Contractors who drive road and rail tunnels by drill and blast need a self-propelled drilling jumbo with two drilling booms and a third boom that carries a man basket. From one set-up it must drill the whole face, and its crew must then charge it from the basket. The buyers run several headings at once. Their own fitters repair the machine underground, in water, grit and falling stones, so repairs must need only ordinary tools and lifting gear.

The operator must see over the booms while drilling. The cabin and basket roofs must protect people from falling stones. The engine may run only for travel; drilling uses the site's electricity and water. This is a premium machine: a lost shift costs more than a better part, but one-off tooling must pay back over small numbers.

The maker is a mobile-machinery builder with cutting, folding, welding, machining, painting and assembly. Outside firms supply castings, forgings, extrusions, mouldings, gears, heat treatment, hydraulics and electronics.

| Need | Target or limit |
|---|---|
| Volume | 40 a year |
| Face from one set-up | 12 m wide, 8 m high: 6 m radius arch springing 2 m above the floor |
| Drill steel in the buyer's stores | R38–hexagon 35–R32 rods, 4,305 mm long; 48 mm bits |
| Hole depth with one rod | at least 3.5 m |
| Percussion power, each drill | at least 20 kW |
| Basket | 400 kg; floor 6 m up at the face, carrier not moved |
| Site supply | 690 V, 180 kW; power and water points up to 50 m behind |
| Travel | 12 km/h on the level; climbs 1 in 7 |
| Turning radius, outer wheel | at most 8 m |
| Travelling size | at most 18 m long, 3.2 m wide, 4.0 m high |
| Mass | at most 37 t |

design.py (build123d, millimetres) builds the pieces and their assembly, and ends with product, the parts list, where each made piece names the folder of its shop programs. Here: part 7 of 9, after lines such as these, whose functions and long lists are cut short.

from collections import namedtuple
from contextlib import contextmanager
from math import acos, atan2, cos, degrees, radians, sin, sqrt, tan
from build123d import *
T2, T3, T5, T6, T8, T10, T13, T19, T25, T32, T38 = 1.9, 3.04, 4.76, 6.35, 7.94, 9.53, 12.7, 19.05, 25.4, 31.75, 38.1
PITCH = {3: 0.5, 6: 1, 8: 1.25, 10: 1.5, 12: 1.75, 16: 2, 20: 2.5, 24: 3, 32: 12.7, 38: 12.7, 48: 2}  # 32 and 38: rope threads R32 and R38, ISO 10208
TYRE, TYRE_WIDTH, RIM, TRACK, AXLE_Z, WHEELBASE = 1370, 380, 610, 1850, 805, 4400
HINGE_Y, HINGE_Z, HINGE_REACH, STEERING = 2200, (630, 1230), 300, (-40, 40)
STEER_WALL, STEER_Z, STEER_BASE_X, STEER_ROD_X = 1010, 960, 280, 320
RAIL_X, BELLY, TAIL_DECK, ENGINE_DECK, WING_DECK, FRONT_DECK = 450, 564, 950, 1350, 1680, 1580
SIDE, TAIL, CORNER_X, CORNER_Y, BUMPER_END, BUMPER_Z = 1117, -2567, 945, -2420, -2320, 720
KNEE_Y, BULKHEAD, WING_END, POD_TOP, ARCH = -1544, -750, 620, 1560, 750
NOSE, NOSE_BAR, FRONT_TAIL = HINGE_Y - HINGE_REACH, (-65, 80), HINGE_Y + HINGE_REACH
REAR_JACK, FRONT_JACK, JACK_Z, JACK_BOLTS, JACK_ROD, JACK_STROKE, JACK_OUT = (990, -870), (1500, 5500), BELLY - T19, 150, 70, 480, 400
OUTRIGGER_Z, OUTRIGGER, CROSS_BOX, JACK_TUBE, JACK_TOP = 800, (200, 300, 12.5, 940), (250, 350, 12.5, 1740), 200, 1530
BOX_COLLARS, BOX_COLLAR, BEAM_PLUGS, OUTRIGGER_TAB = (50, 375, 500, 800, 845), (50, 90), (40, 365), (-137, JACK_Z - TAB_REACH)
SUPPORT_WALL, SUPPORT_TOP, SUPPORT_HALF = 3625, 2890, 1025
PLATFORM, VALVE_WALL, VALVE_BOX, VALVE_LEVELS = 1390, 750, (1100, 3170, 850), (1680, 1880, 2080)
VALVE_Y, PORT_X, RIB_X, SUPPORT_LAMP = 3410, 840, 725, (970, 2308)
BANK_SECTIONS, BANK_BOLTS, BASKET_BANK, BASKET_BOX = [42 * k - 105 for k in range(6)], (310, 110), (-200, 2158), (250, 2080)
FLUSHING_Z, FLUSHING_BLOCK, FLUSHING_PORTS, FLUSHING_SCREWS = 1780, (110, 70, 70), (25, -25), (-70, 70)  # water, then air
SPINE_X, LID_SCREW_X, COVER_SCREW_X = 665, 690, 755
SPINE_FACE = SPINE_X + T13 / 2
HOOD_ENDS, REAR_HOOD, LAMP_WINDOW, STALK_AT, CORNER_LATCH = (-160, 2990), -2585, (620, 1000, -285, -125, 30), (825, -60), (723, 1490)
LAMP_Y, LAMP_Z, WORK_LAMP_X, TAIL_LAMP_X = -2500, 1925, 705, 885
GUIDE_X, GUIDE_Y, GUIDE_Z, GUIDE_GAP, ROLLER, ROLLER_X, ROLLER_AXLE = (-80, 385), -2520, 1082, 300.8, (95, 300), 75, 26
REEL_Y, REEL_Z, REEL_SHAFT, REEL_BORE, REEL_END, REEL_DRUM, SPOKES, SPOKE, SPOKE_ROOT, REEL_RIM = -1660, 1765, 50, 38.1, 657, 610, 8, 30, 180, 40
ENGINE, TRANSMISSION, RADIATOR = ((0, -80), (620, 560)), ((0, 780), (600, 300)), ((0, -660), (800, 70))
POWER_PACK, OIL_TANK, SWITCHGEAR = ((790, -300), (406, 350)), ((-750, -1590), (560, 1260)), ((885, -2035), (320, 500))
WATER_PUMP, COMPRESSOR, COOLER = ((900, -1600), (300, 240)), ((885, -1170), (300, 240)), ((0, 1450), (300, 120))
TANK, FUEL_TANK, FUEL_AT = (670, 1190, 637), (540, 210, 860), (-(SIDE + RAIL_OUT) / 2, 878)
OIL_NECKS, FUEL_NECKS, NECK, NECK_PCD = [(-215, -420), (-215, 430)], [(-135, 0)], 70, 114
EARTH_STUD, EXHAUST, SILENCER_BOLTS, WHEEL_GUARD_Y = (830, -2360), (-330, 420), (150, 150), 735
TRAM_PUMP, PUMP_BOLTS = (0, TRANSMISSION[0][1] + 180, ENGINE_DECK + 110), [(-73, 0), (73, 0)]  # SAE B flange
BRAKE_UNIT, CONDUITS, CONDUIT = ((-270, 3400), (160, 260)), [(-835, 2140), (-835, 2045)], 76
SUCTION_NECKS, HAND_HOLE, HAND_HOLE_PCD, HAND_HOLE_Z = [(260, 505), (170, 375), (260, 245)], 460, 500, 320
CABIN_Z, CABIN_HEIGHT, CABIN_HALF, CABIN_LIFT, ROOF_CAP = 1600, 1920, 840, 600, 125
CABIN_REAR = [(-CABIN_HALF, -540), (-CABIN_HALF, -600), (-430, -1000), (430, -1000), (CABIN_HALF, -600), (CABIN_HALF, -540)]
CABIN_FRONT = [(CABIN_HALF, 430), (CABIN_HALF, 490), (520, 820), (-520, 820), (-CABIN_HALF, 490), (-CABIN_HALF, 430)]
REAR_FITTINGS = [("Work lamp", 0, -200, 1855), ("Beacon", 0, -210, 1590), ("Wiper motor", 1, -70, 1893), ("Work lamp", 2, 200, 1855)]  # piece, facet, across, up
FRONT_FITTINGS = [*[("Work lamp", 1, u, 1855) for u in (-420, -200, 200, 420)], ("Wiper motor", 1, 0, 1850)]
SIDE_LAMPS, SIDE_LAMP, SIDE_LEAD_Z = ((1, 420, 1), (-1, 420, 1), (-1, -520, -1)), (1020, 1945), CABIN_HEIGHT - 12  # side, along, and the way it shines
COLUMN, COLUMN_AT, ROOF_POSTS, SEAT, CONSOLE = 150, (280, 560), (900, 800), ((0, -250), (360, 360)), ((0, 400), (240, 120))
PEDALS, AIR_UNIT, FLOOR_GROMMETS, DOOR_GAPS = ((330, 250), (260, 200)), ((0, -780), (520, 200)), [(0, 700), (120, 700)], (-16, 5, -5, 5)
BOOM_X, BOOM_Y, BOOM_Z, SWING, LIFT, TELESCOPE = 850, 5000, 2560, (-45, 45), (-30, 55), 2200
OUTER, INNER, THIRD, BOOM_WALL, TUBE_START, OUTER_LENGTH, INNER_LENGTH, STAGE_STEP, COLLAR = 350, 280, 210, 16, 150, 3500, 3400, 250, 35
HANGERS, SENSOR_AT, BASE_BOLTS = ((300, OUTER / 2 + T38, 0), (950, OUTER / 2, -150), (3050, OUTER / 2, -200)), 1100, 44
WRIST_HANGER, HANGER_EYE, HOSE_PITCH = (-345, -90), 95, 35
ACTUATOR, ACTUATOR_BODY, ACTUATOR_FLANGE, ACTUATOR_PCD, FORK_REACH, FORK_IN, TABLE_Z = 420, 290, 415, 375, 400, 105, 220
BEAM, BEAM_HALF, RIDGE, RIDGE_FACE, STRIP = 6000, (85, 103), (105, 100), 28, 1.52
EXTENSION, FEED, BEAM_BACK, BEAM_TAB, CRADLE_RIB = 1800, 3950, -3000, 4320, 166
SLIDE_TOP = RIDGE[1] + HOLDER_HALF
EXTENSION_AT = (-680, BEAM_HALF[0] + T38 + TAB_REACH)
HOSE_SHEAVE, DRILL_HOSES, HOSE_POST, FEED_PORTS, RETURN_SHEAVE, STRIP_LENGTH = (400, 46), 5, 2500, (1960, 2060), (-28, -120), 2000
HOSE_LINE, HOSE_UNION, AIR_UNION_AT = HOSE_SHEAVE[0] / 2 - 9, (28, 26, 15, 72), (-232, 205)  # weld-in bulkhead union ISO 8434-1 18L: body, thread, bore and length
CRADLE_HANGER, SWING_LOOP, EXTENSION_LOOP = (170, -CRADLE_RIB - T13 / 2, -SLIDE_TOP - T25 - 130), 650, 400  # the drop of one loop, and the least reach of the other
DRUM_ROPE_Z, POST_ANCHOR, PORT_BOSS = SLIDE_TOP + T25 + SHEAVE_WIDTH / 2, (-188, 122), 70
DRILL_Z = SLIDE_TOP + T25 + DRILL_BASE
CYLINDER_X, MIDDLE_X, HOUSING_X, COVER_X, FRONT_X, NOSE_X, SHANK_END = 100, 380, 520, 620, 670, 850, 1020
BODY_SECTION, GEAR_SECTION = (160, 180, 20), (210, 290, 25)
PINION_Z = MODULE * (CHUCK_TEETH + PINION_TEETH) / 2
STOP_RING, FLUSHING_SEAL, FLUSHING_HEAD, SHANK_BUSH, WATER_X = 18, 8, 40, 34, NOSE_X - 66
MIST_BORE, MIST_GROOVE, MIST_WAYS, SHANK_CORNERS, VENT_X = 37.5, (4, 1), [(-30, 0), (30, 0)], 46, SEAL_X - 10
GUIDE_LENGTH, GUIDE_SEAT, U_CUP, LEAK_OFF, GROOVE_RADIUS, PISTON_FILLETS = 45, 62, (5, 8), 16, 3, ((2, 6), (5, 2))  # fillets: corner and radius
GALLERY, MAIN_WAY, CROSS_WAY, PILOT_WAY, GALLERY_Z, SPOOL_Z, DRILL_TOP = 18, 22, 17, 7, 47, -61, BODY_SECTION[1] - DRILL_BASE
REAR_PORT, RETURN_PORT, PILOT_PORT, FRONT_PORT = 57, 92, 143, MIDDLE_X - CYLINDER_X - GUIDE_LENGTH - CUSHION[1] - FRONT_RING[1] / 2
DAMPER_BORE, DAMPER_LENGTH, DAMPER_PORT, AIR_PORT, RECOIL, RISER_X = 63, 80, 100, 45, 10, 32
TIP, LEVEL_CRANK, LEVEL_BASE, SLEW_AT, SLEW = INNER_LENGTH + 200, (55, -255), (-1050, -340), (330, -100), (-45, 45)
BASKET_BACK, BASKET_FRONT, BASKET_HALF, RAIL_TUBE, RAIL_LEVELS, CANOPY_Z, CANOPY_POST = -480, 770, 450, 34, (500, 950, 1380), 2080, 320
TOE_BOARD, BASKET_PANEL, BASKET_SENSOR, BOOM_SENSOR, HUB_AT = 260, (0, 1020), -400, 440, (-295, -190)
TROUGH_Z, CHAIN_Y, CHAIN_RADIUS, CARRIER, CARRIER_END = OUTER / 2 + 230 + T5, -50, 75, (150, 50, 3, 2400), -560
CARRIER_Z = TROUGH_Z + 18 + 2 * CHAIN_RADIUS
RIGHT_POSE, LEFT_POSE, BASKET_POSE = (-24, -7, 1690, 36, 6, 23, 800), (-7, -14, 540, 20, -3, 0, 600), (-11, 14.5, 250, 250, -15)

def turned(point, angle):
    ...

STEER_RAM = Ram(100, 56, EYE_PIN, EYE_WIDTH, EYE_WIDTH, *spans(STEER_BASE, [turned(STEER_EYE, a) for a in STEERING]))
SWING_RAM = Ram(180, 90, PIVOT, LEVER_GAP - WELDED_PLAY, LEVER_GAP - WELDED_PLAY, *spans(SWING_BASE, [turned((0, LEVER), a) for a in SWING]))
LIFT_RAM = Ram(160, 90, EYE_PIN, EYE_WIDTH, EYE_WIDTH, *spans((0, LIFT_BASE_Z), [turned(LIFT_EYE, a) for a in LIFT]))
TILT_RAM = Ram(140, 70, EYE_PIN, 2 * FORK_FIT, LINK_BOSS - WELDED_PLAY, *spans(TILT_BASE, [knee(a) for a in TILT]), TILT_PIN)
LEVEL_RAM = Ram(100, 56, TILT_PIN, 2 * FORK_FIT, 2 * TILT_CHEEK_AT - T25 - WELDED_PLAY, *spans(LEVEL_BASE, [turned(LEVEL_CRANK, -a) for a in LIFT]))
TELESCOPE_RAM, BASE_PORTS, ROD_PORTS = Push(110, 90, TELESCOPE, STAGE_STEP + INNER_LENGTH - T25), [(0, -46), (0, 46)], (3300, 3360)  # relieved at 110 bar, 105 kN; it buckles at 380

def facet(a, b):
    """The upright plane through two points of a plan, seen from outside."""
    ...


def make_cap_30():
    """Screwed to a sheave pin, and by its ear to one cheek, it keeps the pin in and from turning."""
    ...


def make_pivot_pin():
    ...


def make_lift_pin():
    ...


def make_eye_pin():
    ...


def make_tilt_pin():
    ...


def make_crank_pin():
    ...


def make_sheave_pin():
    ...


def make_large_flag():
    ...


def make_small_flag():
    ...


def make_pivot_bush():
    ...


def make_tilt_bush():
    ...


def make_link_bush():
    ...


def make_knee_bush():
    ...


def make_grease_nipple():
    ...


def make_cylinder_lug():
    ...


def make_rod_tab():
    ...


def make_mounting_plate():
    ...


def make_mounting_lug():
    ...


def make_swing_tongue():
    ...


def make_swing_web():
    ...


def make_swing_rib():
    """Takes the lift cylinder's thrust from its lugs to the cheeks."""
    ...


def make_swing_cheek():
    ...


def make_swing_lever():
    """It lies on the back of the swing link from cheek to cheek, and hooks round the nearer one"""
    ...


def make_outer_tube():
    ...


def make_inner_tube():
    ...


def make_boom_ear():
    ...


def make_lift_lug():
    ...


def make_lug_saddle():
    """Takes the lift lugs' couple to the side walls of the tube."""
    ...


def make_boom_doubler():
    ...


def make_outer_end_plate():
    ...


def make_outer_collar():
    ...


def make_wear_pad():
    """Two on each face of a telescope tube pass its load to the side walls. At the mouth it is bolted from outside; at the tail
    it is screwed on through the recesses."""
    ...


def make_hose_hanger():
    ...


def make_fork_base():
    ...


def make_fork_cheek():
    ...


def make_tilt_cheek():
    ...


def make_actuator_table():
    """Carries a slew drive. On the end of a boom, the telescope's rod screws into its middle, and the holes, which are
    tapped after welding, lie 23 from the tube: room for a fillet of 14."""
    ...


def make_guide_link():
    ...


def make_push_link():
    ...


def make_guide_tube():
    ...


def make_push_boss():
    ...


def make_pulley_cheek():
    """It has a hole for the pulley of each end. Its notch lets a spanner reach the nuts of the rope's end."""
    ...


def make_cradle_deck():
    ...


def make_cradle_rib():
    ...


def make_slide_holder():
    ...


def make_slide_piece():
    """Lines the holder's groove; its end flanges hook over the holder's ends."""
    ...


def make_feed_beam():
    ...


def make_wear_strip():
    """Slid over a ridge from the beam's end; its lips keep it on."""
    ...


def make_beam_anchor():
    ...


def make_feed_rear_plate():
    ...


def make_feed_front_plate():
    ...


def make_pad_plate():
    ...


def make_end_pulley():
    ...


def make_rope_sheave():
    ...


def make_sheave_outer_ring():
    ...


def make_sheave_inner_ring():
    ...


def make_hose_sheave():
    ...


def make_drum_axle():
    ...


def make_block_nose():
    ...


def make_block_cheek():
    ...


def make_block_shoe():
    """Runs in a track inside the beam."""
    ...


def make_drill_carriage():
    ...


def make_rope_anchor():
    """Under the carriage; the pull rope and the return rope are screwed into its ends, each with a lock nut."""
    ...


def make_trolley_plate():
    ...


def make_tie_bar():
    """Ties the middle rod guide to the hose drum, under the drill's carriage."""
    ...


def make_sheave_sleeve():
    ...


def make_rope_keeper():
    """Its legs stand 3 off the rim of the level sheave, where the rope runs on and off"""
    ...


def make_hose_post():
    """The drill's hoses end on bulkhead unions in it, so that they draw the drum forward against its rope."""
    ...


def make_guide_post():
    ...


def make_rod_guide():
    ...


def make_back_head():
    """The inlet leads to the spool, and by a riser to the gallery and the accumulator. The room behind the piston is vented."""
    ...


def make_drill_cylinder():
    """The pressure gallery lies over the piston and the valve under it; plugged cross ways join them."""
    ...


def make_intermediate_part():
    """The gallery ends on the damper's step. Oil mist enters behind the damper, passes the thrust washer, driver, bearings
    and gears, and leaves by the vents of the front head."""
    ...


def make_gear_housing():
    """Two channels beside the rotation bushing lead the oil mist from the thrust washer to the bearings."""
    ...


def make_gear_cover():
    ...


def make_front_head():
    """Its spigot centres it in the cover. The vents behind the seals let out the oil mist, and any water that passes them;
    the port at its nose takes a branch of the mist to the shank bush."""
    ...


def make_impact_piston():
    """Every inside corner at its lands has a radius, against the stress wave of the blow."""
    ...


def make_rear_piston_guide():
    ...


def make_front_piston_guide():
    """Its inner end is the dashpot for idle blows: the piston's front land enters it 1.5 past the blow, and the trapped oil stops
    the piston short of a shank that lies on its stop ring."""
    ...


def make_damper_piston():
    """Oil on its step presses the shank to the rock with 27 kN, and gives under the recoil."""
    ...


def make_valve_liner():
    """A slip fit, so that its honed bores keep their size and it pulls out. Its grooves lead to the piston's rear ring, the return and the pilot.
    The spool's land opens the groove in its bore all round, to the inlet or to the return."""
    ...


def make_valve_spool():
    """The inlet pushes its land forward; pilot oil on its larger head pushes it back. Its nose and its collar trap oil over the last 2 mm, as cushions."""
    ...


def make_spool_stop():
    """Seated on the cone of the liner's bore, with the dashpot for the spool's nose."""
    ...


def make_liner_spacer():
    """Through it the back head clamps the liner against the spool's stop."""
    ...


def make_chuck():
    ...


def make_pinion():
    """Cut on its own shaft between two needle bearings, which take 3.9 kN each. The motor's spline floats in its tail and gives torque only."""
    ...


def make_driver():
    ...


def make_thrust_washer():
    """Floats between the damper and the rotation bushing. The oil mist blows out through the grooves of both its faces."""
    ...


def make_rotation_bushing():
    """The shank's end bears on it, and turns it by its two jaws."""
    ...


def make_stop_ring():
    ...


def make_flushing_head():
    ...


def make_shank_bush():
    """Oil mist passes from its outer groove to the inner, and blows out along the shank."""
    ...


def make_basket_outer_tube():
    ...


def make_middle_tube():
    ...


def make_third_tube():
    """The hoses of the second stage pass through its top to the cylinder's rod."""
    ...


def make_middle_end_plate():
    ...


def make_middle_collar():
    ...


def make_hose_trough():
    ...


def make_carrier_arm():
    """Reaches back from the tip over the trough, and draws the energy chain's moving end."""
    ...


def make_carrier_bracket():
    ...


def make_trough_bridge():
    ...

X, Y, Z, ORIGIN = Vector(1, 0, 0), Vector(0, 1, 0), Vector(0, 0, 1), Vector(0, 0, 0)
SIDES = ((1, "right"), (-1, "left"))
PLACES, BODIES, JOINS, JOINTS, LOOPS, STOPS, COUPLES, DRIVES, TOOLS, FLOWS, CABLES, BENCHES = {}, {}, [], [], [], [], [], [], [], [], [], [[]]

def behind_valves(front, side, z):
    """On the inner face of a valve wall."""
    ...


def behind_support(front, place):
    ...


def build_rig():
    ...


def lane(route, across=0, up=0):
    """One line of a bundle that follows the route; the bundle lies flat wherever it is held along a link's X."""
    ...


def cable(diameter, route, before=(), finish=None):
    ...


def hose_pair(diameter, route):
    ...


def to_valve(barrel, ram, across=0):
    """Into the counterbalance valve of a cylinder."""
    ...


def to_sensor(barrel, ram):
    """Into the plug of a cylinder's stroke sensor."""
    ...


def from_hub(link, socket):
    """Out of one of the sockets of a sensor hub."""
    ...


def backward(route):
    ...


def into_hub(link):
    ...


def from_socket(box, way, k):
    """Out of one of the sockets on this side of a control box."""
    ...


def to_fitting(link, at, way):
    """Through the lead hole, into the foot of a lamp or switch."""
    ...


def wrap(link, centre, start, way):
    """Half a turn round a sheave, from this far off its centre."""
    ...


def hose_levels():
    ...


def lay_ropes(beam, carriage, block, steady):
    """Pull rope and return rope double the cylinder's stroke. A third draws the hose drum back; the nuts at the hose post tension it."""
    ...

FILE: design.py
def lay_boom_lines(side, front, base, swing, swing_barrel, lift_barrel, tilt_barrel, outer, inner, fork, table, cradle, beam, carriage, block, drum, steady, drill):
    """Two bundles of eight run from the valve banks along the boom: the lower to the wrist, the upper, round an air hose, to feed and drill."""
    lay_ropes(beam, carriage, block, steady)
    gap = (inner.point(X * INNER_LENGTH) - outer.point(X * HANGERS[2][0])).length
    out, wrist, r, port = -side * (OUTER / 2 + HANGER_EYE), -INNER / 2 - HANGER_EYE, HOSE_LINE, side * (BOOM_X - PORT_X)
    bank = lambda k, y=0, z=0: base.route(*[(x - BOOM_Y, port + side * y, VALVE_LEVELS[k] - BOOM_Z + z, X) for x in (VALVE_Y + 130, SUPPORT_WALL + 20)])
    box, flushing = behind_valves(front, side, VALVE_LEVELS[2]), behind_valves(front, side, FLUSHING_Z)
    from_box = lambda k: from_socket(box, X * -side, k) + base.route((-1430, side * (230 - 12 * k), -620), (-1390, side * 280, -712 - 12 * k, X))
    from_flushing = lambda k: (flushing.route((-side * FLUSHING_PORTS[k], 0, FLUSHING_BLOCK[2], Z))
                               + base.route((-1390, side * (320 + 35 * k), -800, X), (-1080 + 20 * k, side * (290 + 30 * k), -785), (-955 + 35 * k, side * 125, -765, Y * -side), (-830 + 35 * k, side * -200, -800)))

    def trunk(k, sag):
        up = HOSE_PITCH * (2 * k - 1)
        first, second, third = [(x, -side * (y + HANGER_EYE), z + up, X) for x, y, z in HANGERS]
        return (bank(k) + base.route((-680, -side * 290, -850 + 2 * up), (-120, -side * 340, -880 + 2 * up), (150 - 3 * up, -side * 420, -650 + up), (130 - 3 * up, -side * 480, -260 + up))
                + outer.route(first, second, (sag[0], out, sag[1], X), third, (third[0] + 200 + 2 * up, out, -520), (third[0] + 120 + gap / 10 + 2 * up, out, -1120 + 2 * up))
                + inner.at(X * INNER_LENGTH).route((200 - 0.73 * gap, (out + wrist) / 2, -1480 + 3 * up), (150 - 0.48 * gap - 2 * up, wrist, -980 + up), (-0.2 * gap - 2 * up, wrist - 60, -480 + up))
                + fork.route((WRIST_HANGER[0], -FORK_IN - T25 - HANGER_EYE, WRIST_HANGER[1] + up, X)))

    def hanging(link, at, drop):
        return [(link, link.point(at) - Z * drop, None)]

    def swing_loop():
        """One free turn from the fork's hanger to the cradle's: slack for all of the tilt and the feed swing"""
        x, y, z = CRADLE_HANGER
        low = lambda along, across, drop: hanging(fork, (along, across, WRIST_HANGER[1]), drop * SWING_LOOP)
        return (trunk(1, (0, 0))[-1:] + low(0, -240, 0.4) + low(-330, -330, 1) + low(-720, -420, 0.45) + hanging(cradle, (x - 600, y - 110, z), 150)
                + cradle.route((x - 220, y - HANGER_EYE, z, X), (x, y - HANGER_EYE, z, X)))

    def in_bundle(route, across, up):
        return [(link, point, way) for (link, _, _), (_, point, way) in zip(route, lane(route, across, up))][1:-1]

    def service_loop(across, up):
        """On from the cradle's hanger the lines run forward and turn back to the hose post; the bend rolls along with the feed extension"""
        x, y, z = CRADLE_HANGER
        post = (beam.point(X * HOSE_POST) - cradle.point(ORIGIN)).dot(cradle.way(X))
        bend, level = (post + BEAM_BACK + HOSE_POST + EXTENSION) / 2 + EXTENSION_LOOP, hose_levels()[2]
        return in_bundle(swing_loop() + cradle.route((bend - 200, y - HANGER_EYE, z, X), (bend + 100, y - HANGER_EYE, (z + level) / 2, Z), (bend - 200, y - HANGER_EYE, level, -X))
                         + beam.route((HOSE_POST, -r, level, -X)), across, up)

    def to_beam(k):
        return service_loop((1.5 - k % 4) * HOSE_PITCH, (k // 4 - 0.5) * HOSE_PITCH)

    def to_cradle(k):
        return in_bundle(swing_loop(), (1 - k) * HOSE_PITCH, -1.5 * HOSE_PITCH) + cradle.route((CRADLE_HANGER[0], CRADLE_HANGER[1] - HANGER_EYE + (1 - k) * HOSE_PITCH, CRADLE_HANGER[2] - 1.5 * HOSE_PITCH))

    def to_union(y, z):
        return beam.route(*[(HOSE_POST + HOSE_UNION[3] / 2 + x, y, z, -X) for x in (150, 0)])

    def from_union(y, z):
        return beam.route((HOSE_POST - HOSE_UNION[3] / 2, y, z, -X))

    def to_drill(k, *end, up=0):
        z = hose_levels()[k] + up
        return wrap(drum, Z * z, Y * -r, -X) + drill.route((-330, r, z - DRILL_Z, X), *end)

    wrist_ends = [*[inner.route((3570 + 60 * k, -35, -136, Y)) for k in (0, 1)],
                  *[tilt_barrel.route((200, 100 + 28 * k, 220)) + to_valve(tilt_barrel, TILT_RAM, 28 * k - 14) for k in (0, 1)],
                  *[table.route((30 * k, -290 - 30 * k, -20), (30 * k - 15, -152, 135, Y)) for k in (0, 1)],
                  *[to_cradle(k) + cradle.route(*[(225 + 30 * k, y, -SLIDE_TOP - T25 - 85, Y) for y in (-170, 230)], (225 + 30 * k, 370, -120, Z), (225 + 30 * k, EXTENSION_AT[1] + 37, 0, -Y)) for k in (0, 1)]]
    drill_ends = [to_drill(0, (620, r, -70, X), (WATER_X, 46, 0, -Y), up=-6), to_drill(1, (60, r, -40, X), (CYLINDER_X + RETURN_PORT, BODY_SECTION[0] / 2, SPOOL_Z, -Y)), to_drill(2, (0, 0, SPOOL_Z, X)),
                  *[to_drill(k, (x - 160, r, hose_levels()[k] - DRILL_Z + 20, X), (x, 40, PINION_Z, -Y)) for k, x in ((3, 450), (4, 400))]]
    for k, (z, end) in enumerate(zip(hose_levels(), drill_ends)):
        cable(32 if k else 26, from_union(-r, z) + end)
    feed_ends = [*[to_beam(k) + to_union(-r, z) for k, z in enumerate(hose_levels())],
                 *[to_beam(k) + beam.route((HOSE_POST + 250, -240, z), (HOSE_POST, -172, z, -X), (x + 100, -172, z, -X), (x, -BEAM_HALF[0], 0, Y), (x, -PORT_BOSS, 0, Y)) for k, x, z in zip((5, 6), FEED_PORTS, (-18, 18))],
                 fork.route((-250, -260, -70), (-280, -260, -150)) + into_hub(fork)]
    for route, ends in ((trunk(0, (1950, -660)), wrist_ends), (trunk(1, (2200, -420)), feed_ends)):
        for k, end in enumerate(ends):
            through = lane(route, (1.5 - k % 4) * HOSE_PITCH, (k // 4 - 0.5) * HOSE_PITCH)
            if end is feed_ends[-1]:
                cable(12, end, lane(from_box(3) + base.route((-1100, side * 250, -740), (-1000, side * 125, -730, Y * -side), (-850, side * -220, -760))) + through[2:])
                continue
            if end is feed_ends[0]:
                through[:2] = lane(from_flushing(0))
            cable(32 if ends is feed_ends and 0 < k < DRILL_HOSES else 26, end, through[:-1 - k // 2] if ends is wrist_ends and k < 4 else through)
    # Oil mist, with a branch from a tee in the drill's port to the shank bush
    air_x, half = MIDDLE_X + AIR_PORT, BODY_SECTION[0] / 2
    cable(10, service_loop(0, 0) + to_union(*AIR_UNION_AT), lane(from_flushing(1)) + lane(trunk(1, (2200, -420)))[2:])
    cable(10, from_union(*AIR_UNION_AT) + to_drill(0, (300, r, -50, X), (air_x, half, 0, -Y), up=13))
    cable(10, drill.route((air_x + 5, half + 14, 0, X), (HOUSING_X, half + 40, 0, X), (VENT_X, half + 40, 20, X), (NOSE_X - SHANK_BUSH / 2, 46, 0, -Y)))
    inward = lambda y, z: bank(2, y, z) + base.route((-1130 - y, side * y, -590 + z), (-950 - y, side * 125, -640 + z, Y * side))
    hose_pair(26, inward(40, 20) + swing_barrel.route((300, 0, -150), (300, -side * 200, 0), (300, -side * 110, 260)) + to_valve(swing_barrel, SWING_RAM))
    hose_pair(18, inward(40, -20) + base.route((-700, side * 290, -680, X), (-260, side * 290, -680, X), (0, side * 330, -930)) + lift_barrel.route((170, -side * 60, 260)) + to_valve(lift_barrel, LIFT_RAM))
    telescope = inward(-40, -20) + base.route((-700, side * 230, -680, X), (-100, side * 260, -620)) + swing.route((180, side * 340, -560), (355, side * 255, -460), (345, side * 140, -380), (310, 0, -220))
    for s, (_, z) in zip((-1, 1), BASE_PORTS):
        cable(18, outer.route((-85 - 10 * s, 11 * s, z - 70, Z), (-25, 0, z, X)), lane(telescope, 10 * s))
    for x in (CYLINDER_X + LEAK_OFF, MIDDLE_X - LEAK_OFF):  # leak-off, to a tee in the return port
        cable(10, drill.route((x, half, 0, Y), ((x + CYLINDER_X + RETURN_PORT) / 2, half + 50, -15), (CYLINDER_X + RETURN_PORT, half + 14, SPOOL_Z + 16, -Z)))
    # The CAN leads of the stroke sensors and encoders
    cable(6, from_box(2) + base.route((-1200, side * 330, -620), (-1060, side * 300, -460), (-1080, side * 200, -230), (-1100, side * 230, -80)) + to_sensor(swing_barrel, SWING_RAM))
    cable(6, from_box(1) + base.route((-700, side * 330, -690, X), (-260, side * 330, -690, X), (0, side * 370, -930)) + lift_barrel.route((130, -side * 160, 200)) + to_sensor(lift_barrel, LIFT_RAM))
    cable(6, outer.route((-50, 0, -125), (0, 0, -105, X), (45, 0, -100, X), (80, 0, -61, Z)), lane(from_box(0)) + lane(telescope, 0, 14)[4:])
    cable(6, from_hub(fork, 2) + fork.route((-340, -230, -270), (-480, -260, -260)) + inner.route((3600, -230, -136), (3600, -35, -144, Y)))
    cable(6, from_hub(fork, 4) + fork.route((-345, -190, -265), (-600, -190, -250)) + tilt_barrel.route((300, 150, 190)) + to_sensor(tilt_barrel, TILT_RAM))
    over_tilt = lambda k: from_hub(fork, 2 * k + 1) + fork.route((-150, -320 - 10 * k, -160), (0, -340 - 10 * k, 0))
    cable(6, over_tilt(0) + table.route((-50, -340, 0), (0, -152, 158, Y)))
    cable(6, over_tilt(1) + to_cradle(2) + cradle.route(*[(285, y, -SLIDE_TOP - T25 - 200, Y) for y in (-170, 230)], (285, 370, -120, Z), (285, EXTENSION_AT[1] + 37, 0, -Y)))
    cable(6, over_tilt(2) + to_beam(7) + beam.route((HOSE_POST + 250, -260, 0), (HOSE_POST, -185, 0, -X), (FEED_PORTS[0] + 80, -190, 0, -X), (FEED_PORTS[0] - 21, -BEAM_HALF[0], 0, Y), (FEED_PORTS[0] - 21, -46, 0, Y)))
    cable(8, from_socket(box, -Y, 5 * (side > 0)) + base.route((-1560, side * 240, -680), (-1390, side * 300, -720, X), (-700, side * 200, -400), (-250, side * 200, 200))
          + swing.route((200, side * 300, 340)) + outer.route((300, side * 60, OUTER / 2 + 20, X), (SENSOR_AT - 30, 0, OUTER / 2 + 22, X)))

def lay_basket_lines(front, base, swing, swing_barrel, lift_barrel, level_barrel, outer, stage, middle, tip, table, basket):
    """From the basket's own valve bank and box. The lines to the tip run up the trough and turn back into an energy chain, whose bend rolls
    2200 while the tip travels 4400; they go on through the carrier arm."""
    floor, fixed = CARRIER_Z - 2 * CHAIN_RADIUS, 3330
    bend = fixed - 50 - TELESCOPE - STAGE_STEP + (BASKET_POSE[3] - BASKET_POSE[2]) / 2
    box = behind_support(front, BASKET_BOX)
    bank = lambda k, up: base.route((SUPPORT_WALL - T25 - 90 - BOOM_Y, BANK_SECTIONS[k] - BASKET_BANK[0], BASKET_BANK[1] + 55 * up - BOOM_Z, Z * up))
    over = lambda k: bank(k, 1) + base.route(*[(x, 100 + 45 * k, z) for x, z in ((-1430, -20), (-800, 370), (-300, 400))])
    under = lambda k, y: bank(k, -1) + base.route((-1490, y, -690, -Z), (-1390, y, -780, X))
    lead_over = lambda k: from_socket(box, -X, k) + base.route((-1440, 15 * k - 70, -330, Z), *[(x, 35 + 14 * k, z) for x, z in ((-1430, -20), (-800, 370), (-300, 400))])
    lead_under = lambda k: from_socket(box, -Y, k) + base.route((-1450, -180 - 25 * k, -720), (-1390, -180 - 25 * k, -780, X), (-1020 + 120 * k, 0, -700, Y))

    def chain(y):
        return outer.route((fixed, y, floor, -X)) + wrap(middle, (bend, y, floor + CHAIN_RADIUS), Z * -CHAIN_RADIUS, -X) + tip.route((CARRIER_END - CARRIER[3], y, CARRIER_Z, X))

    def to_tip(k):
        """The way of line k, from the rear of the trough to the front of the carrier arm."""
        y, (across, up) = CHAIN_Y - 54 + 18 * k, (118 - 18 * (k % 4), TROUGH_Z + 10 + 18 * (k // 4))
        return outer.route((500, across, up, X), (fixed, across, up, X), (fixed + (across - y) / 2, (across + y) / 2, up, -Y)) + chain(y) + tip.route((CARRIER_END, y, CARRIER_Z, X))

    for s in (-1, 1):  # the chain's two side bands
        cable(14, chain(CHAIN_Y + s * 71), finish=BLACK)
    hose_pair(16, under(5, 235) + base.route((-1130, 380, -740), (-960, 520, -680)) + swing_barrel.route((305, 100, 190)) + to_valve(swing_barrel, SWING_RAM))
    hose_pair(16, under(4, 190) + base.route((-700, 330, -680, X), (-260, 310, -680, X), (0, 300, -930)) + lift_barrel.route((170, -60, 260)) + to_valve(lift_barrel, LIFT_RAM))
    hose_pair(16, over(0) + outer.route((300, 0, OUTER / 2 + 150)) + stage.route((-200, 0, 20, X), (0, 0, 0, X)))
    for k, s in enumerate((-1, 1)):
        ends = (tip.route((-480, -190 + 18 * k, 500), (-330, -200 + 18 * k, 230), (-100, -240 + 18 * k, 120)) + table.route((-100, -270 + 18 * k, 175), (-9 * s, -152, 175, Y)),
                tip.route((-470, -110 + 18 * k, 520), (-340, -90 + 18 * k, 300), (ROD_PORTS[k] - TIP, 0, 150, -Z), (ROD_PORTS[k] - TIP, 0, TELESCOPE_RAM.rod / 2, -Z)),
                tip.route((-480, 60 + 18 * k, 520), (-480, 240 + 18 * k, 200), (-620, 260 + 18 * k, -250)) + level_barrel.route((330 + 9 * s, -150, 150)) + to_valve(level_barrel, LEVEL_RAM, 9 * s))
        for n, end in enumerate(ends):
            cable(16, to_tip(2 * n + k) + end, lane(over(n + 1), 9 * s))
    # One cable brings 24 V, CAN and the two stop channels to the hub at the tip
    cable(12, lead_over(2) + to_tip(6) + tip.route((-440, 20, 560), (-380, -240, 300), (-343, -260, -60)) + into_hub(tip))
    cable(6, from_hub(tip, 2) + tip.route((-600, -190, -230)) + level_barrel.route((230, 150, 130)) + to_sensor(level_barrel, LEVEL_RAM))
    cable(6, from_hub(tip, 1) + tip.route((-50, -270, 0)) + table.route((-90, -250, 205), (0, -152, 205, Y)))
    cable(6, from_hub(tip, 6) + tip.route((-260, -250, -100), (-230, -170, 170), (ROD_PORTS[1] - TIP, -16, 150, -Z), (ROD_PORTS[1] - TIP, -16, 42, -Z)))
    to_basket = lambda k: from_hub(tip, 3 + k) + tip.route((-250, -300 - 8 * k, 0)) + basket.route((BASKET_BACK - 90, -100 - 8 * k, 60), (BASKET_BACK - 60, -8 * k, 290))
    cable(6, to_basket(0) + basket.route((BASKET_BACK + 8, 0, TOE_BOARD + 40, X), (BASKET_BACK + 30, 0, 120, -Z), (BASKET_SENSOR - 30, 0, T13 + 22, X)))
    for k, z in ((1, BASKET_PANEL[1]), (2, 1250)):
        cable(5, to_basket(k) + basket.route((BASKET_BACK - 50, -8 * k, z - 80)) + to_fitting(basket, (BASKET_BACK + 10, 0, z), X))
    cable(6, lead_under(0) + base.route((-1080, 450, -640), (-1090, 530, -520)) + to_sensor(swing_barrel, SWING_RAM))
    cable(6, lead_under(1) + base.route((-700, 260, -690, X), (-260, 260, -690, X), (0, 270, -940)) + lift_barrel.route((130, -160, 200)) + to_sensor(lift_barrel, LIFT_RAM))
    for k, end in enumerate((stage.route((-200, 35, 20, X), (0, 30, 0, X)), outer.route((BOOM_SENSOR - 30, 0, OUTER / 2 + 22, X)))):
        cable(6, lead_over(k) + outer.route((200, 32 + 8 * k, OUTER / 2 + 110)) + end)
    # The box hangs on the right one's supply and CAN; the bank's pressure and return are teed off the left trunk lines
    cable(12, from_socket(behind_valves(front, 1, VALVE_LEVELS[2]), X, 0) + front.route((620, 3220, 2130, -X), (480, 3440, 2125, Y)) + backward(from_socket(box, X, 0)))
    cable(8, from_socket(box, -X, 3) + behind_support(front, BASKET_BANK).route((240, -90, 200), (170, -50, 280), (BANK_SECTIONS[-1], -28, 220, -Z)))
    for k in (0, 1):
        cable(26, front.route((-440, 3410 - 45 * k, 1696, Z)) + behind_support(front, BASKET_BANK).route((-260, -140, 70 + 45 * k, Y), (-130, 0, 60 + 45 * k, X)))


def lay_carrier_lines(rear, front, cabin, outriggers, steering):
    left, right = GUIDE_X
    cable(50, rear.route((-180, REEL_Y, REEL_Z - 615, -Y), (left, GUIDE_Y, 1215, -Y), (left, -2760, 1070), (left, -3390, 460), (left, -4200, 25, -Y)), finish="#62666a rubber")
    cable(50, rear.route((right, REEL_Y, REEL_Z - 535, -Y), (right, GUIDE_Y, 1200, -Y), (right, -2780, 1070), (right, -3385, 430), (right, -4150, 25, -Y)), finish="#d9b98a rubber")
    cable(30, rear.route((-690, -2000, 635), (-490, -2000, 442), (-305, -2000, 373)), finish="#c9c6bd rubber")
    cable(16, rear.route((185, -2000, 640), (205, -2000, 530), (240, -2000, 440)), finish="#c9c6bd rubber")

    # Mains, from the slip ring through the switchgear to the four motors
    top, shaft_end = TAIL_DECK + 750, SPINE_FACE + 170
    conduit = lambda k, s: [(s * x, *CONDUITS[k], X * s) for x in (-SPINE_FACE - 25, SPINE_FACE + 25)]
    cable(44, rear.route((-shaft_end - 80, REEL_Y + 80, REEL_Z, Y), (-880, -1200, 1950), (-840, -980, 2110), *conduit(0, 1), (850, -990, 2130), (900, -1300, 2080), (900, -1750, 2000), (900, -1950, top, -Z)))
    cable(32, rear.route((980, -1900, top, Z), (980, -1700, 1980), (960, -900, 2140), (POWER_PACK[0][0], -410, 2160, Y)))
    cable(32, rear.route((800, -1900, top, Z), (800, -1700, 1950), (810, -1200, 2010), (800, -950, 2045), *conduit(1, -1), (-800, -750, 2165), (-POWER_PACK[0][0], -410, 2160, Y)))
    cable(16, rear.route((1040, -1810, 1620, Y), (1040, -1740, 1560), (995, -1695, 1500, Y - X)))
    cable(16, rear.route((1060, -1810, 1660, Y), (1060, -1480, 1600), (1000, -1430, 1400), (960, -1360, 1320, Y)))

    cable(12, rear.route((EARTH_STUD[0] + 45, EARTH_STUD[1], TAIL_DECK + 7, X), (950, SWITCHGEAR[0][1] - 225, TAIL_DECK + 90, Y)), finish="#8fb02a rubber")

    # Water, air and oil, and the trunk lines over the steering hinge to the valve banks
    cable(38, rear.route((shaft_end + 60, REEL_Y + 45, REEL_Z, Y), (860, -1430, 1650), (830, -1400, 1250), (900, -1500, 1075, -Z - Y)))
    cable(38, rear.route((780, -1600, 1020, -X), (600, -1400, 1020), (420, -900, 1200), (395, -800, 1460), (395, -560, 1480, Y), (405, 900, 1460, Y), (530, 1300, 1420, Y), (380, COOLER[0][1], 1420, -X)))
    for (s, _), beam, barrel in zip(SIDES, outriggers, steering):
        mirrored = lambda link, *points: link.route(*[(s * x, y, z, *[Vector(s * way.X, way.Y, way.Z) for way in more]) for x, y, z, *more in points])
        hinge = lambda x, z: mirrored(rear, (x, 1850, z + 20, Y)) + mirrored(front, (x, FRONT_TAIL + 20, z, Y))
        into_box = lambda k: mirrored(front, (100 + 45 * k, 3050, 1450), (240, 3260 + 45 * k, 1580), (440, 3320 + 45 * k, 1680, X), (VALVE_WALL, 3320 + 45 * k, 1490, X), (860, 3320 + 45 * k, VALVE_LEVELS[0] - 55, Z))
        box, flushing = behind_valves(front, s, VALVE_LEVELS[2]), behind_valves(front, s, FLUSHING_Z)
        to_flushing = lambda k: flushing.route((-s * FLUSHING_PORTS[k], -125, 130, -Z), (-s * FLUSHING_PORTS[k], -FLUSHING_BLOCK[1] / 2, FLUSHING_BLOCK[2] / 2, Y))
        from_bank = lambda k, x: [(x, VALVE_Y - 130, VALVE_LEVELS[k], -Y), (x, 3260 - 30 * k, VALVE_LEVELS[k] - 90, -Z)]
        through_apron = [(560, 470, 1900), (390, 510, 1790), (340, WING_END, 1760, Y)] if s > 0 else [(590, 490, 1890), (500, WING_END, 1795, Y)]
        cable(32, mirrored(rear, (720, 470, 1930, -X), *through_apron, (320, 1000, 1660), (250, 1250, 1540), (200, 1450, 1520)) + hinge(115, 1440) + into_box(2))
        cable(32, mirrored(rear, (150, COOLER[0][1] + 45, 1420, Y)) + hinge(75, 1420) + into_box(1))
        cable(26, mirrored(rear, (60, COOLER[0][1] + 45, 1420, Y)) + hinge(35, 1410) + into_box(0)[:3] + to_flushing(0))
        hose_pair(16, mirrored(front, *from_bank(2, 800), (815, 3205, 1620), (VALVE_WALL, 3310, 1540, -X), (440, 3250, 1640, -X), (200, 3200, 1570), (80, 3000, 1490), (60, FRONT_TAIL + 20, 1475, -Y))
                  + mirrored(rear, (200, 1850, 1480), (280, 1700, 1340, -Z), (130, 1520, 1080)) + to_valve(barrel, STEER_RAM))
        back = lambda k: (mirrored(front, *from_bank(1, 840 + 35 * k), (840 + 35 * k, 3230, 1570), (VALVE_WALL, 3300, 1500 - 30 * k, -X), (520, 3200 - 35 * k, 1620), (330, 3200 - 35 * k, 1650), (120 - 35 * k, 3185, 1570), (20, 3000, 1480 - 30 * k), (22, FRONT_TAIL + 20, 1480 - 30 * k, -Y))
                          + mirrored(rear, (60 + 35 * k, 1850, 1530), (150 + 35 * k, 1220, 1540))
                          + rear.route((180 + 50 * s + 35 * k, 1000, 1665 + 15 * s), (275, WING_END, 1760 + 30 * k + 8 * s, -Y), (400, 300, 1780 + 30 * k + 8 * s), (415, -690, 1950 + 30 * k + 8 * s))
                          + rear.route(*[(x, -770, 1945 + 30 * k, -X) for x in (300, -380)] * (s < 0)))
        hose_pair(12, back(0) + mirrored(rear, (620, -830, 1800), (625, -900, 1560), (SPINE_X, -950, 1450, X), (900, -910, 1300), (*REAR_JACK, JACK_Z + JACK_STROKE + 60, -Z)))
        hose_pair(12, back(1) + mirrored(rear, (600, -880, 1880), (SPINE_X, -1150, 1850), (760, -1400, 1790), (760, REEL_Y + 75, REEL_Z, -Y)))
        ahead = lambda k: mirrored(front, (790 + 35 * k, 3490, VALVE_LEVELS[0] - 55, -Z), (VALVE_WALL, 3490, 1550 - 35 * k, -X), (560, 3600, 1470 - 35 * k), (RAIL_X, 3710, 1320 - 35 * k, -X), (370, 3950, 1250 - 35 * k, Y), (370, 4700, 1200 - 35 * k, Y))
        hose_pair(12, ahead(0) + mirrored(front, (380, 5200, 1200), (800, 5400, 1200)) + beam.route((1200, s * -60, 1400), (1400, 0, 1620), (FRONT_JACK[0], 0, JACK_TOP, -Z), (FRONT_JACK[0], 0, JACK_Z + JACK_STROKE + 60, -Z)))
        hose_pair(12, ahead(1) + mirrored(front, (370, 5100, 700), (380, 5300, OUTRIGGER_TAB[1], Y), (400, FRONT_JACK[1] - 31, OUTRIGGER_TAB[1], Y)))
        guide = HINGE_Y + COLUMN_AT[1]
        hose_pair(12, front.route(*from_bank(2, 870 + 15 * s), (945 + 15 * s, 3215, 1640), (940, 3400, 1530 + 20 * s), (VALVE_WALL, 3455, 1530 + 20 * s, -X), (560, 3620, 1450 + 15 * s), (RAIL_X, 3750, 1345 + 15 * s, -X), (120 + 190 * s, 3600, 1000), *[(-110, 3200, 760)] * (s < 0))
                  + mirrored(front, (COLUMN_AT[0], guide + 150, BELLY + 32, -Y), (COLUMN_AT[0], guide + 47, BELLY + 24, -Y)))
        cable(12, rear.route((885 + 20 * s, -1060, TAIL_DECK + 630, Z), (820, -1040, 1760), (SPINE_X, -1000 + 10 * s, 1930, -X), (590, -880, 1940 + 10 * s), (480, -700, 1960 + 10 * s), (450, 300, 1880 + 10 * s, Y), (372, WING_END, 1795 + 7 * s, Y), (280, 1000, 1720), (120, 1230, 1560))
              + hinge(90, 1465) + mirrored(front, (120, 3000, 1500), (240, 3220, 1590), (440, 3280, 1710, X)) + to_flushing(1))

        # 24 V and CAN
        below = lambda k: from_socket(box, -Y, k if s > 0 else 5 - k)
        cable(12, mirrored(cabin, (12, 460, 120, Y), (12, 703, 35, -Z), (12, 703, -10, -Z)) + mirrored(front, (150, 2920, 1250), (200, 3080, 1050), (270, 3220, 1300), (280, 3230, 1600, Z), (560, 3200, 2000)) + backward(from_socket(box, X * s, 2)))
        cable(6, from_socket(box, X * s, 3) + flushing.route((s * 150, 200, 34, -Y), (s * 25, FLUSHING_BLOCK[1] / 2 + 50, 34, -Y)))
        for k, z in enumerate(VALVE_LEVELS):
            cable(8, below(k) + mirrored(front, (710 - 10 * k, 3540, 1870, -Z), (710 - 10 * k, 3540, 1600), (VALVE_WALL, 3525, 1520 - 10 * k, X), (1010, 3540 + 10 * k, 1570), (1025, 3540 + 10 * k, z - 70), (VALVE_WALL + 226, VALVE_Y + 108, z - 28, -X)))
        for k, (x, z) in enumerate(((900, 1270), (1025, 860))):
            cable(5, below(3 + k) + mirrored(front, (670, 3480, 1920), (655, 3555 + 10 * k, 1850), (640, 3555 + 10 * k, PLATFORM, -Z), (x - 60, 3590, z + 20)) + to_fitting(front, (s * x, 3520 - T8 / 2, z), -Y))
        cable(5, from_socket(box, X * s, 1) + mirrored(front, (725, 3250, 2170, Z), (720, 3400, 2250), (720, 3560, 2340), (760, 3612, 2510, Y), (900, 3680, 2350)) + to_fitting(front, (s * SUPPORT_LAMP[0], SUPPORT_WALL - T25, SUPPORT_LAMP[1]), -Y))
        for k, x in enumerate((WORK_LAMP_X, TAIL_LAMP_X)):
            across = [(x * SPINE_X, -2420, LAMP_Z + 80 + 10 * k, -X) for x in (1, -1)] * (s < 0)
            cable(5, rear.route((780 + 20 * s + 10 * k, -2220, top, Z), (760 + 20 * s + 10 * k, -2340, 1900), *across) + to_fitting(rear, (s * x, LAMP_Y - T6, LAMP_Z), -Y))
    cable(38, rear.route((-380, COOLER[0][1], 1420, -X), (-530, 1300, 1440, -Y), (-570, 1000, 1620), (-570, WING_END + 40, 1730, -Y), (-700, 585, 1725, -X), (-930, 585, 1725, -X), (-1055, 450, 1725, -Y), (-1055, -800, 1725, -Y), (-965, -1118, 1655, -Y)))
    # Suction hoses of 63 bore to the two power packs and the tramming pump
    right_tail, left_tail, tram_tail = [(OIL_TANK[0][0] + x, OIL_TANK[0][1] + y + 130, TAIL_DECK + T13 + TANK[2] + T8 + T13 + 115, Y) for x, y in SUCTION_NECKS]
    cable(76, rear.route(right_tail, (-290, -790, 1735, X), (280, -790, 1750, X), (510, -560, 1770, Y), (500, 20, 1850, Y), (690, 260, 1930, X)))
    cable(76, rear.route(left_tail, (-570, -860, 1735), (-510, -560, 1770, Y), (-500, 20, 1850, Y), (-690, 260, 1930, -X)))
    cable(76, rear.route(tram_tail, (-480, -1060, 1840), (-240, -790, 1850, X), (270, -790, 1860, X), (510, -540, 2050, Y), (490, 250, 2030, Y), (250, 490, 1850), (190, WING_END, 1780, Y), (40, 900, 1760), (0, TRAM_PUMP[1] + 100, TRAM_PUMP[2] + 56, -Z)))
    # Off the mains the tramming pump feeds the valve banks of both sides, through check valves, and charges the brakes
    for s, _ in SIDES:
        cable(26, rear.route((s * 56, TRAM_PUMP[1] + 100, TRAM_PUMP[2], X * s), (s * 130, 1170, 1480, Y), (s * 140, 1450, 1500, Y), (s * 150, 1850, 1410, Y))
              + front.route((s * 105, FRONT_TAIL + 20, 1398, Y), (s * 120, 3000, 1400), (s * 240, 3400, 1560), (s * 440, 3445, 1680, X * s), (s * VALVE_WALL, 3445, 1480, X * s), (s * 900, 3445, VALVE_LEVELS[0] - 55, Z)))
    (x, y), _ = BRAKE_UNIT
    cable(16, rear.route((0, TRAM_PUMP[1] + 245, TRAM_PUMP[2], Y), (-30, 1450, 1500, Y), (-30, 1850, 1385, Y)) + front.route((-55, FRONT_TAIL + 20, 1387, Y), (-120, 2950, 1100), (x + 30, y - 260, BELLY + 80), (x + 30, y - 150, BELLY + 70, Y)))
    pedal = lambda k: (cabin.route((PEDALS[0][0] - 80 + 40 * k, PEDALS[0][1] + 110, T19 + 40, Y), *[(*(Vector(*FLOOR_GROMMETS[1], z) + turned((14, 0), 72 * k)), -Z) for z in (45, -60)])
                       + front.route((100 + 14 * k, 2940, 1100), (100 + 14 * k, 3040, 940, Y), (100 + 14 * k, 3140, 1100, Z), (100 + 14 * k, 3220, 1300, Y), (100 + 14 * k, 3300, 1100, -Z)))
    for k in range(3):  # two supplies and the return, in a loop that lets the cabin rise
        cable(12, pedal(k) + front.route((0, 3330 + 40 * k, 900, -X), (x + 130, 3330 + 40 * k, 700), (x + 55, 3330 + 40 * k, BELLY + 60, -X)))
    cable(12, pedal(4) + front.route((260, 3600, 900), (300, 4100, AXLE_Z, Y), (300, WHEELBASE - 110, AXLE_Z, Y)))
    cable(12, pedal(3) + front.route((70, 3200, 900, -Y), (60, 2800, 1100), (60, FRONT_TAIL + 20, 1385, -Y))
          + rear.route((200, 1850, 1390), (320, 1690, 1340, -Z), (250, 1400, 1180), (30, STEER_WALL, 1180, -Y), (260, 860, 1050), (310, 400, AXLE_Z, -Y), (310, 110, AXLE_Z, -Y)))
    cable(16, front.route((x, y + 150, BELLY + 60, Y), (x, y + 260, 800, Z), (-230, 3400, 1500, Z), (-250, 3410, 1620), (-440, 3490, 1660, -X), (-VALVE_WALL, 3470, 1555, -X), (-830, 3470, VALVE_LEVELS[0] - 55, Z)))
    # The parking brake's solenoid, by a loop that lets the cabin rise
    cable(6, cabin.route((-30, 460, 90, Y), (-12, 716, 35, -Z), (-12, 716, -10, -Z))
          + front.route((-60, 2930, 1100), (-90, 3020, 960, Y), (-120, 3100, 1100, Z), (-210, 3110, 1280, -X), (x - 30, 3110, 1100, -Z), (x - 30, 3120, BELLY + 190, -Z), (x - 30, y - 150, BELLY + 70, Y)))
    # Throttle, gears and direction: from the console to the gearbox, and on to the engine
    cable(8, cabin.route((30, 460, 90, Y), (12, 716, 35, -Z), (12, 716, -10, -Z)) + front.route((25, 2880, 1300), (25, 2720, 1100), (18, FRONT_TAIL + 20, 1385, -Y))
          + rear.route((20, 1850, 1385, -Y), (30, 1450, 1490, -Y), (190, 1150, 1420), (190, TRAM_PUMP[1], 1420, -Y)))
    cable(8, rear.route((230, 600, 1480, X), (280, 500, 1500, -Y), (290, 280, 1590), (248, 250, 1595, -X)))
    cable(6, cabin.route((85, 400, 60, X), (PEDALS[0][0] - 100, PEDALS[0][1] + 70, 60, X)))
    cable(10, cabin.route((-85, 360, 50, -X), (-300, 200, 26, -Y), (-300, -520, 26, -Y), (-200, AIR_UNIT[0][1] + 130, 80, -Y)))

    # The engine's coolant, fan and exhaust: a 70 pipe, lagged and jacketed, on the left; fuel and the hose runs keep to the right
    for x, z, end in ((-330, 1460, (-200, -350, 1460, X)), (320, 2060, (320, -340, 2060, Y))):
        cable(38, rear.route((x, RADIATOR[0][1] + 50, z, Y), (x, -480, z, Y), end))
    cable(100, rear.route((-270, 180, 2030, Y), (*EXHAUST, 1780, -Z), (*EXHAUST, ENGINE_DECK - T19 + 70, -Z)), finish=STEEL)
    cable(8, rear.route((0, ENGINE[0][1] - 400, 1800, -Y), (0, RADIATOR[0][1] + 130, 1800, -Y)))

    # Camera, cabin fittings and rear switches; 24 V from the charger and the batteries; fuel
    cable(5, rear.route((740, -2220, top, Z), (730, -2340, 1900), (SPINE_X, -2420, LAMP_Z + 60, -X), (100, -2440, 1920)) + to_fitting(rear, (0, REAR_HOOD + 55, 1905), -Y))
    ceiling, post = CABIN_HEIGHT - 12, 60 - CABIN_HALF
    for plan, fittings in ((CABIN_REAR, REAR_FITTINGS), (CABIN_FRONT, FRONT_FITTINGS)):
        for n, (_, k, u, v) in enumerate(fittings):
            face, y = facet(*plan[k + 1:k + 3]), 430 + 6 * n + 24 * (plan is CABIN_FRONT)
            cable(5, cabin.route((-85, y - 40, 50, -X), (post + 60, y, 30, -X), (post, y, 90, Z), (post, y, ceiling - 60, Z), (post + 60, y, ceiling, X), (*face.from_local_coords((u, ceiling, -130)), face.z_dir))
                  + to_fitting(cabin, face.from_local_coords((u, v, T3)), face.z_dir))
    for n, (s, y, way) in enumerate(SIDE_LAMPS):
        up = 410 + 6 * n
        cable(5, cabin.route((-85, up - 40, 50, -X), (post + 60, up, 30, -X), (post, up, 90, Z), (post, up, ceiling - 60, Z), (post + 60, up - 30, ceiling, X - Y), (s * 600, y - 25 * way, ceiling, X * s), (s * (CABIN_HALF - 25), y - 25 * way, SIDE_LEAD_Z, X * s), (s * (CABIN_HALF + 60), y - 25 * way, SIDE_LEAD_Z, X * s))
              + to_fitting(cabin, (s * SIDE_LAMP[0], y + way * T6 / 2, SIDE_LAMP[1]), Y * way))
    for z in (1320, 1545):
        cable(5, rear.route((900, SWITCHGEAR[0][1] - 225, z, -Y)) + to_fitting(rear, (860, TAIL + 80, z), -Y))
    cable(16, rear.route((1040, -1850, top, Z), (1060, -1600, 1880), (1070, -800, 1740), (1060, 480, 1730, Y), (700, 585, 1730, -X), (430, 570, 1745), (395, 680, 1745, Y), (380, 1000, 1610), (300, 1170, 1560), (100, 1400, 1560), (0, 1850, 1500, Y))
          + front.route((0, FRONT_TAIL + 20, 1400, Y), (0, 2720, 1100), (0, 2880, 1300)) + cabin.route((0, 686, -10, Z), (0, 686, 35, Z), (0, 460, 90, -Y)))
    cable(16, rear.route((600, FUEL_AT[1], BELLY + 500, Z), (520, 800, 1400), (330, 600, 1520, -Y), (330, 300, 1560), (238, 200, 1560, -X)))
    cable(16, rear.route((640, FUEL_AT[1], BELLY + 500, Z), (540, 880, 1380), (420, 1000, 1510, Y), (410, 1080, 1590), (400, 980, 1660), (385, 680, 1722, -Y), (430, 560, 1715), (700, 560, 1700, X), (1080, 480, 1700, -Y), (1080, -800, 1710), (1075, -1600, 1850), (1060, -1830, top, -Z)))
    cable(12, rear.route((FUEL_AT[0] + FUEL_NECKS[0][0] + 40, FUEL_AT[1], 1500, X), (-500, 940, 1490, X), (-300, 1000, 1385, X), (250, 1000, 1375, X), (345, 880, 1400, -Y), (300, 300, 1450), (290, 120, 1500), (217, 80, 1500, -X)))


S355, S235, DC01, CRMO, CASE_STEEL = "structural steel S355", "mild steel S235", "steel DC01", "alloy steel 42CrMo4", "case-hardening steel 16MnCr5"
BRONZE, AL6061, AL5052, POM, EPDM, NBR = "phosphor bronze", "aluminium 6061-T6", "aluminium 5052-H32", "acetal (POM)", "rubber EPDM", "rubber NBR"
RED, DARK, GREY, YELLOW, CREAM = "#c8281e paint", "#555c62 paint", "#a9a9b0 paint", "#e6d83c paint", "#f2dcb4 paint"
RED_PLASTIC, DARK_PLASTIC, BLACK, RUBBER = "#c8281e plastic", "#555c62 plastic", "black plastic", "black rubber"
STEEL, ZINC, CHROME, BLACKENED = "steel", "zinc steel", "chrome", "blackened steel"


def made(folder, material, finish):
    return {"folder": folder, "material": material, "finish": finish}


def bought(name, finish, grams, threads=None, **more):
    return {"bought": name, "finish": finish, "grams": grams, **({"threads": threads} if threads else {}), **more}


def tapped(size, depth, places, plane=Plane.XY, way=1):
    return [{"male": False, "d": size, "pitch": PITCH[size], "from": plane.from_local_coords((*place, 0)), "to": plane.from_local_coords((*place, way * depth))} for place in places]


def stud(size, start, end, pitch=None):
    return [{"male": True, "d": size, "pitch": pitch or PITCH[size], "from": start, "to": end}]


def rod_stud(ram):
    return stud(ram.stud[0], X * ram.closed, X * (ram.closed + ram.stud[1]))


def copies(piece, shape):
    return [place * shape for place in PLACES[piece]]


if __name__ == "__main__":
    build_rig()
    assembly = Compound(children=[
        *copies("Pivot pin", make_pivot_pin()),  # Pivot pin
        *copies("Lift pin", make_lift_pin()),  # Lift pin
        *copies("Eye pin", make_eye_pin()),  # Eye pin
        *copies("Tilt pin", make_tilt_pin()),  # Tilt pin
        *copies("Crank pin", make_crank_pin()),  # Crank pin
        *copies("Sheave pin", make_sheave_pin()),  # Sheave pin
        *copies("Large flag", make_large_flag()),  # Large flag
        *copies("Small flag", make_small_flag()),  # Small flag
        *copies("Cap 30", make_cap_30()),  # Cap 30
        *copies("Pivot bush", make_pivot_bush()),  # Pivot bush
        *copies("Tilt bush", make_tilt_bush()),  # Tilt bush
        *copies("Link bush", make_link_bush()),  # Link bush
        *copies("Knee bush", make_knee_bush()),  # Knee bush
        *copies("Grease nipple", make_grease_nipple()),  # Grease nipple
        *copies("Cylinder lug", make_cylinder_lug()),  # Cylinder lug
        *copies("Rod tab", make_rod_tab()),  # Rod tab
        *copies("Mounting plate", make_mounting_plate()),  # Mounting plate
        *copies("Mounting lug", make_mounting_lug()),  # Mounting lug
        *copies("Swing tongue", make_swing_tongue()),  # Swing tongue
        *copies("Swing web", make_swing_web()),  # Swing web
        *copies("Swing rib", make_swing_rib()),  # Swing rib
        *copies("Swing cheek", make_swing_cheek()),  # Swing cheek
        *copies("Swing lever", make_swing_lever()),  # Swing lever
        *copies("Outer tube", make_outer_tube()),  # Outer tube
        *copies("Inner tube", make_inner_tube()),  # Inner tube
        *copies("Boom ear", make_boom_ear()),  # Boom ear
        *copies("Lift lug", make_lift_lug()),  # Lift lug
        *copies("Lug saddle", make_lug_saddle()),  # Lug saddle
        *copies("Boom doubler", make_boom_doubler()),  # Boom doubler
        *copies("Outer end plate", make_outer_end_plate()),  # Outer end plate
        *copies("Outer collar", make_outer_collar()),  # Outer collar
        *copies("Wear pad", make_wear_pad()),  # Wear pad
        *copies("Hose hanger", make_hose_hanger()),  # Hose hanger
        *copies("Fork base", make_fork_base()),  # Fork base
        *copies("Fork cheek", make_fork_cheek()),  # Fork cheek
        *copies("Tilt cheek", make_tilt_cheek()),  # Tilt cheek
        *copies("Actuator table", make_actuator_table()),  # Actuator table
        *copies("Guide link", make_guide_link()),  # Guide link
        *copies("Push link", make_push_link()),  # Push link
        *copies("Guide tube", make_guide_tube()),  # Guide tube
        *copies("Push boss", make_push_boss()),  # Push boss
        *copies("Cradle deck", make_cradle_deck()),  # Cradle deck
        *copies("Cradle rib", make_cradle_rib()),  # Cradle rib
        *copies("Slide holder", make_slide_holder()),  # Slide holder
        *copies("Slide piece", make_slide_piece()),  # Slide piece
        *copies("Feed beam", make_feed_beam()),  # Feed beam
        *copies("Wear strip", make_wear_strip()),  # Wear strip
        *copies("Beam anchor", make_beam_anchor()),  # Beam anchor
        *copies("Feed rear plate", make_feed_rear_plate()),  # Feed rear plate
        *copies("Feed front plate", make_feed_front_plate()),  # Feed front plate
        *copies("Pulley cheek", make_pulley_cheek()),  # Pulley cheek
        *copies("Pad plate", make_pad_plate()),  # Pad plate
        *copies("End pulley", make_end_pulley()),  # End pulley
        *copies("Rope sheave", make_rope_sheave()),  # Rope sheave
        *copies("Sheave outer ring", make_sheave_outer_ring()),  # Sheave outer ring
        *copies("Sheave inner ring", make_sheave_inner_ring()),  # Sheave inner ring
        *copies("Hose sheave", make_hose_sheave()),  # Hose sheave
        *copies("Drum axle", make_drum_axle()),  # Drum axle
        *copies("Block nose", make_block_nose()),  # Block nose
        *copies("Block cheek", make_block_cheek()),  # Block cheek
        *copies("Block shoe", make_block_shoe()),  # Block shoe
        *copies("Drill carriage", make_drill_carriage()),  # Drill carriage
        *copies("Rope anchor", make_rope_anchor()),  # Rope anchor
        *copies("Trolley plate", make_trolley_plate()),  # Trolley plate
        *copies("Tie bar", make_tie_bar()),  # Tie bar
        *copies("Sheave sleeve", make_sheave_sleeve()),  # Sheave sleeve
        *copies("Rope keeper", make_rope_keeper()),  # Rope keeper
        *copies("Hose post", make_hose_post()),  # Hose post
        *copies("Guide post", make_guide_post()),  # Guide post
        *copies("Rod guide", make_rod_guide()),  # Rod guide
        *copies("Back head", make_back_head()),  # Back head
        *copies("Drill cylinder", make_drill_cylinder()),  # Drill cylinder
        *copies("Intermediate part", make_intermediate_part()),  # Intermediate part
        *copies("Gear housing", make_gear_housing()),  # Gear housing
        *copies("Gear cover", make_gear_cover()),  # Gear cover
        *copies("Front head", make_front_head()),  # Front head
        *copies("Impact piston", make_impact_piston()),  # Impact piston
        *copies("Rear piston guide", make_rear_piston_guide()),  # Rear piston guide
        *copies("Front piston guide", make_front_piston_guide()),  # Front piston guide
        *copies("Damper piston", make_damper_piston()),  # Damper piston
        *copies("Valve liner", make_valve_liner()),  # Valve liner
        *copies("Valve spool", make_valve_spool()),  # Valve spool

        *copies("Spool stop", make_spool_stop()),  # Spool stop
        *copies("Liner spacer", make_liner_spacer()),  # Liner spacer
        *copies("Chuck", make_chuck()),  # Chuck
        *copies("Pinion", make_pinion()),  # Pinion
        *copies("Driver", make_driver()),  # Driver
        *copies("Thrust washer", make_thrust_washer()),  # Thrust washer
        *copies("Rotation bushing", make_rotation_bushing()),  # Rotation bushing
        *copies("Stop ring", make_stop_ring()),  # Stop ring
        *copies("Flushing head", make_flushing_head()),  # Flushing head
        *copies("Shank bush", make_shank_bush()),  # Shank bush
        *copies("Basket outer tube", make_basket_outer_tube()),  # Basket outer tube
        *copies("Middle tube", make_middle_tube()),  # Middle tube
        *copies("Third tube", make_third_tube()),  # Third tube
        *copies("Middle end plate", make_middle_end_plate()),  # Middle end plate
        *copies("Middle collar", make_middle_collar()),  # Middle collar
        *copies("Hose trough", make_hose_trough()),  # Hose trough
        *copies("Carrier arm", make_carrier_arm()),  # Carrier arm
        *copies("Carrier bracket", make_carrier_bracket()),  # Carrier bracket
        *copies("Trough bridge", make_trough_bridge()),  # Trough bridge
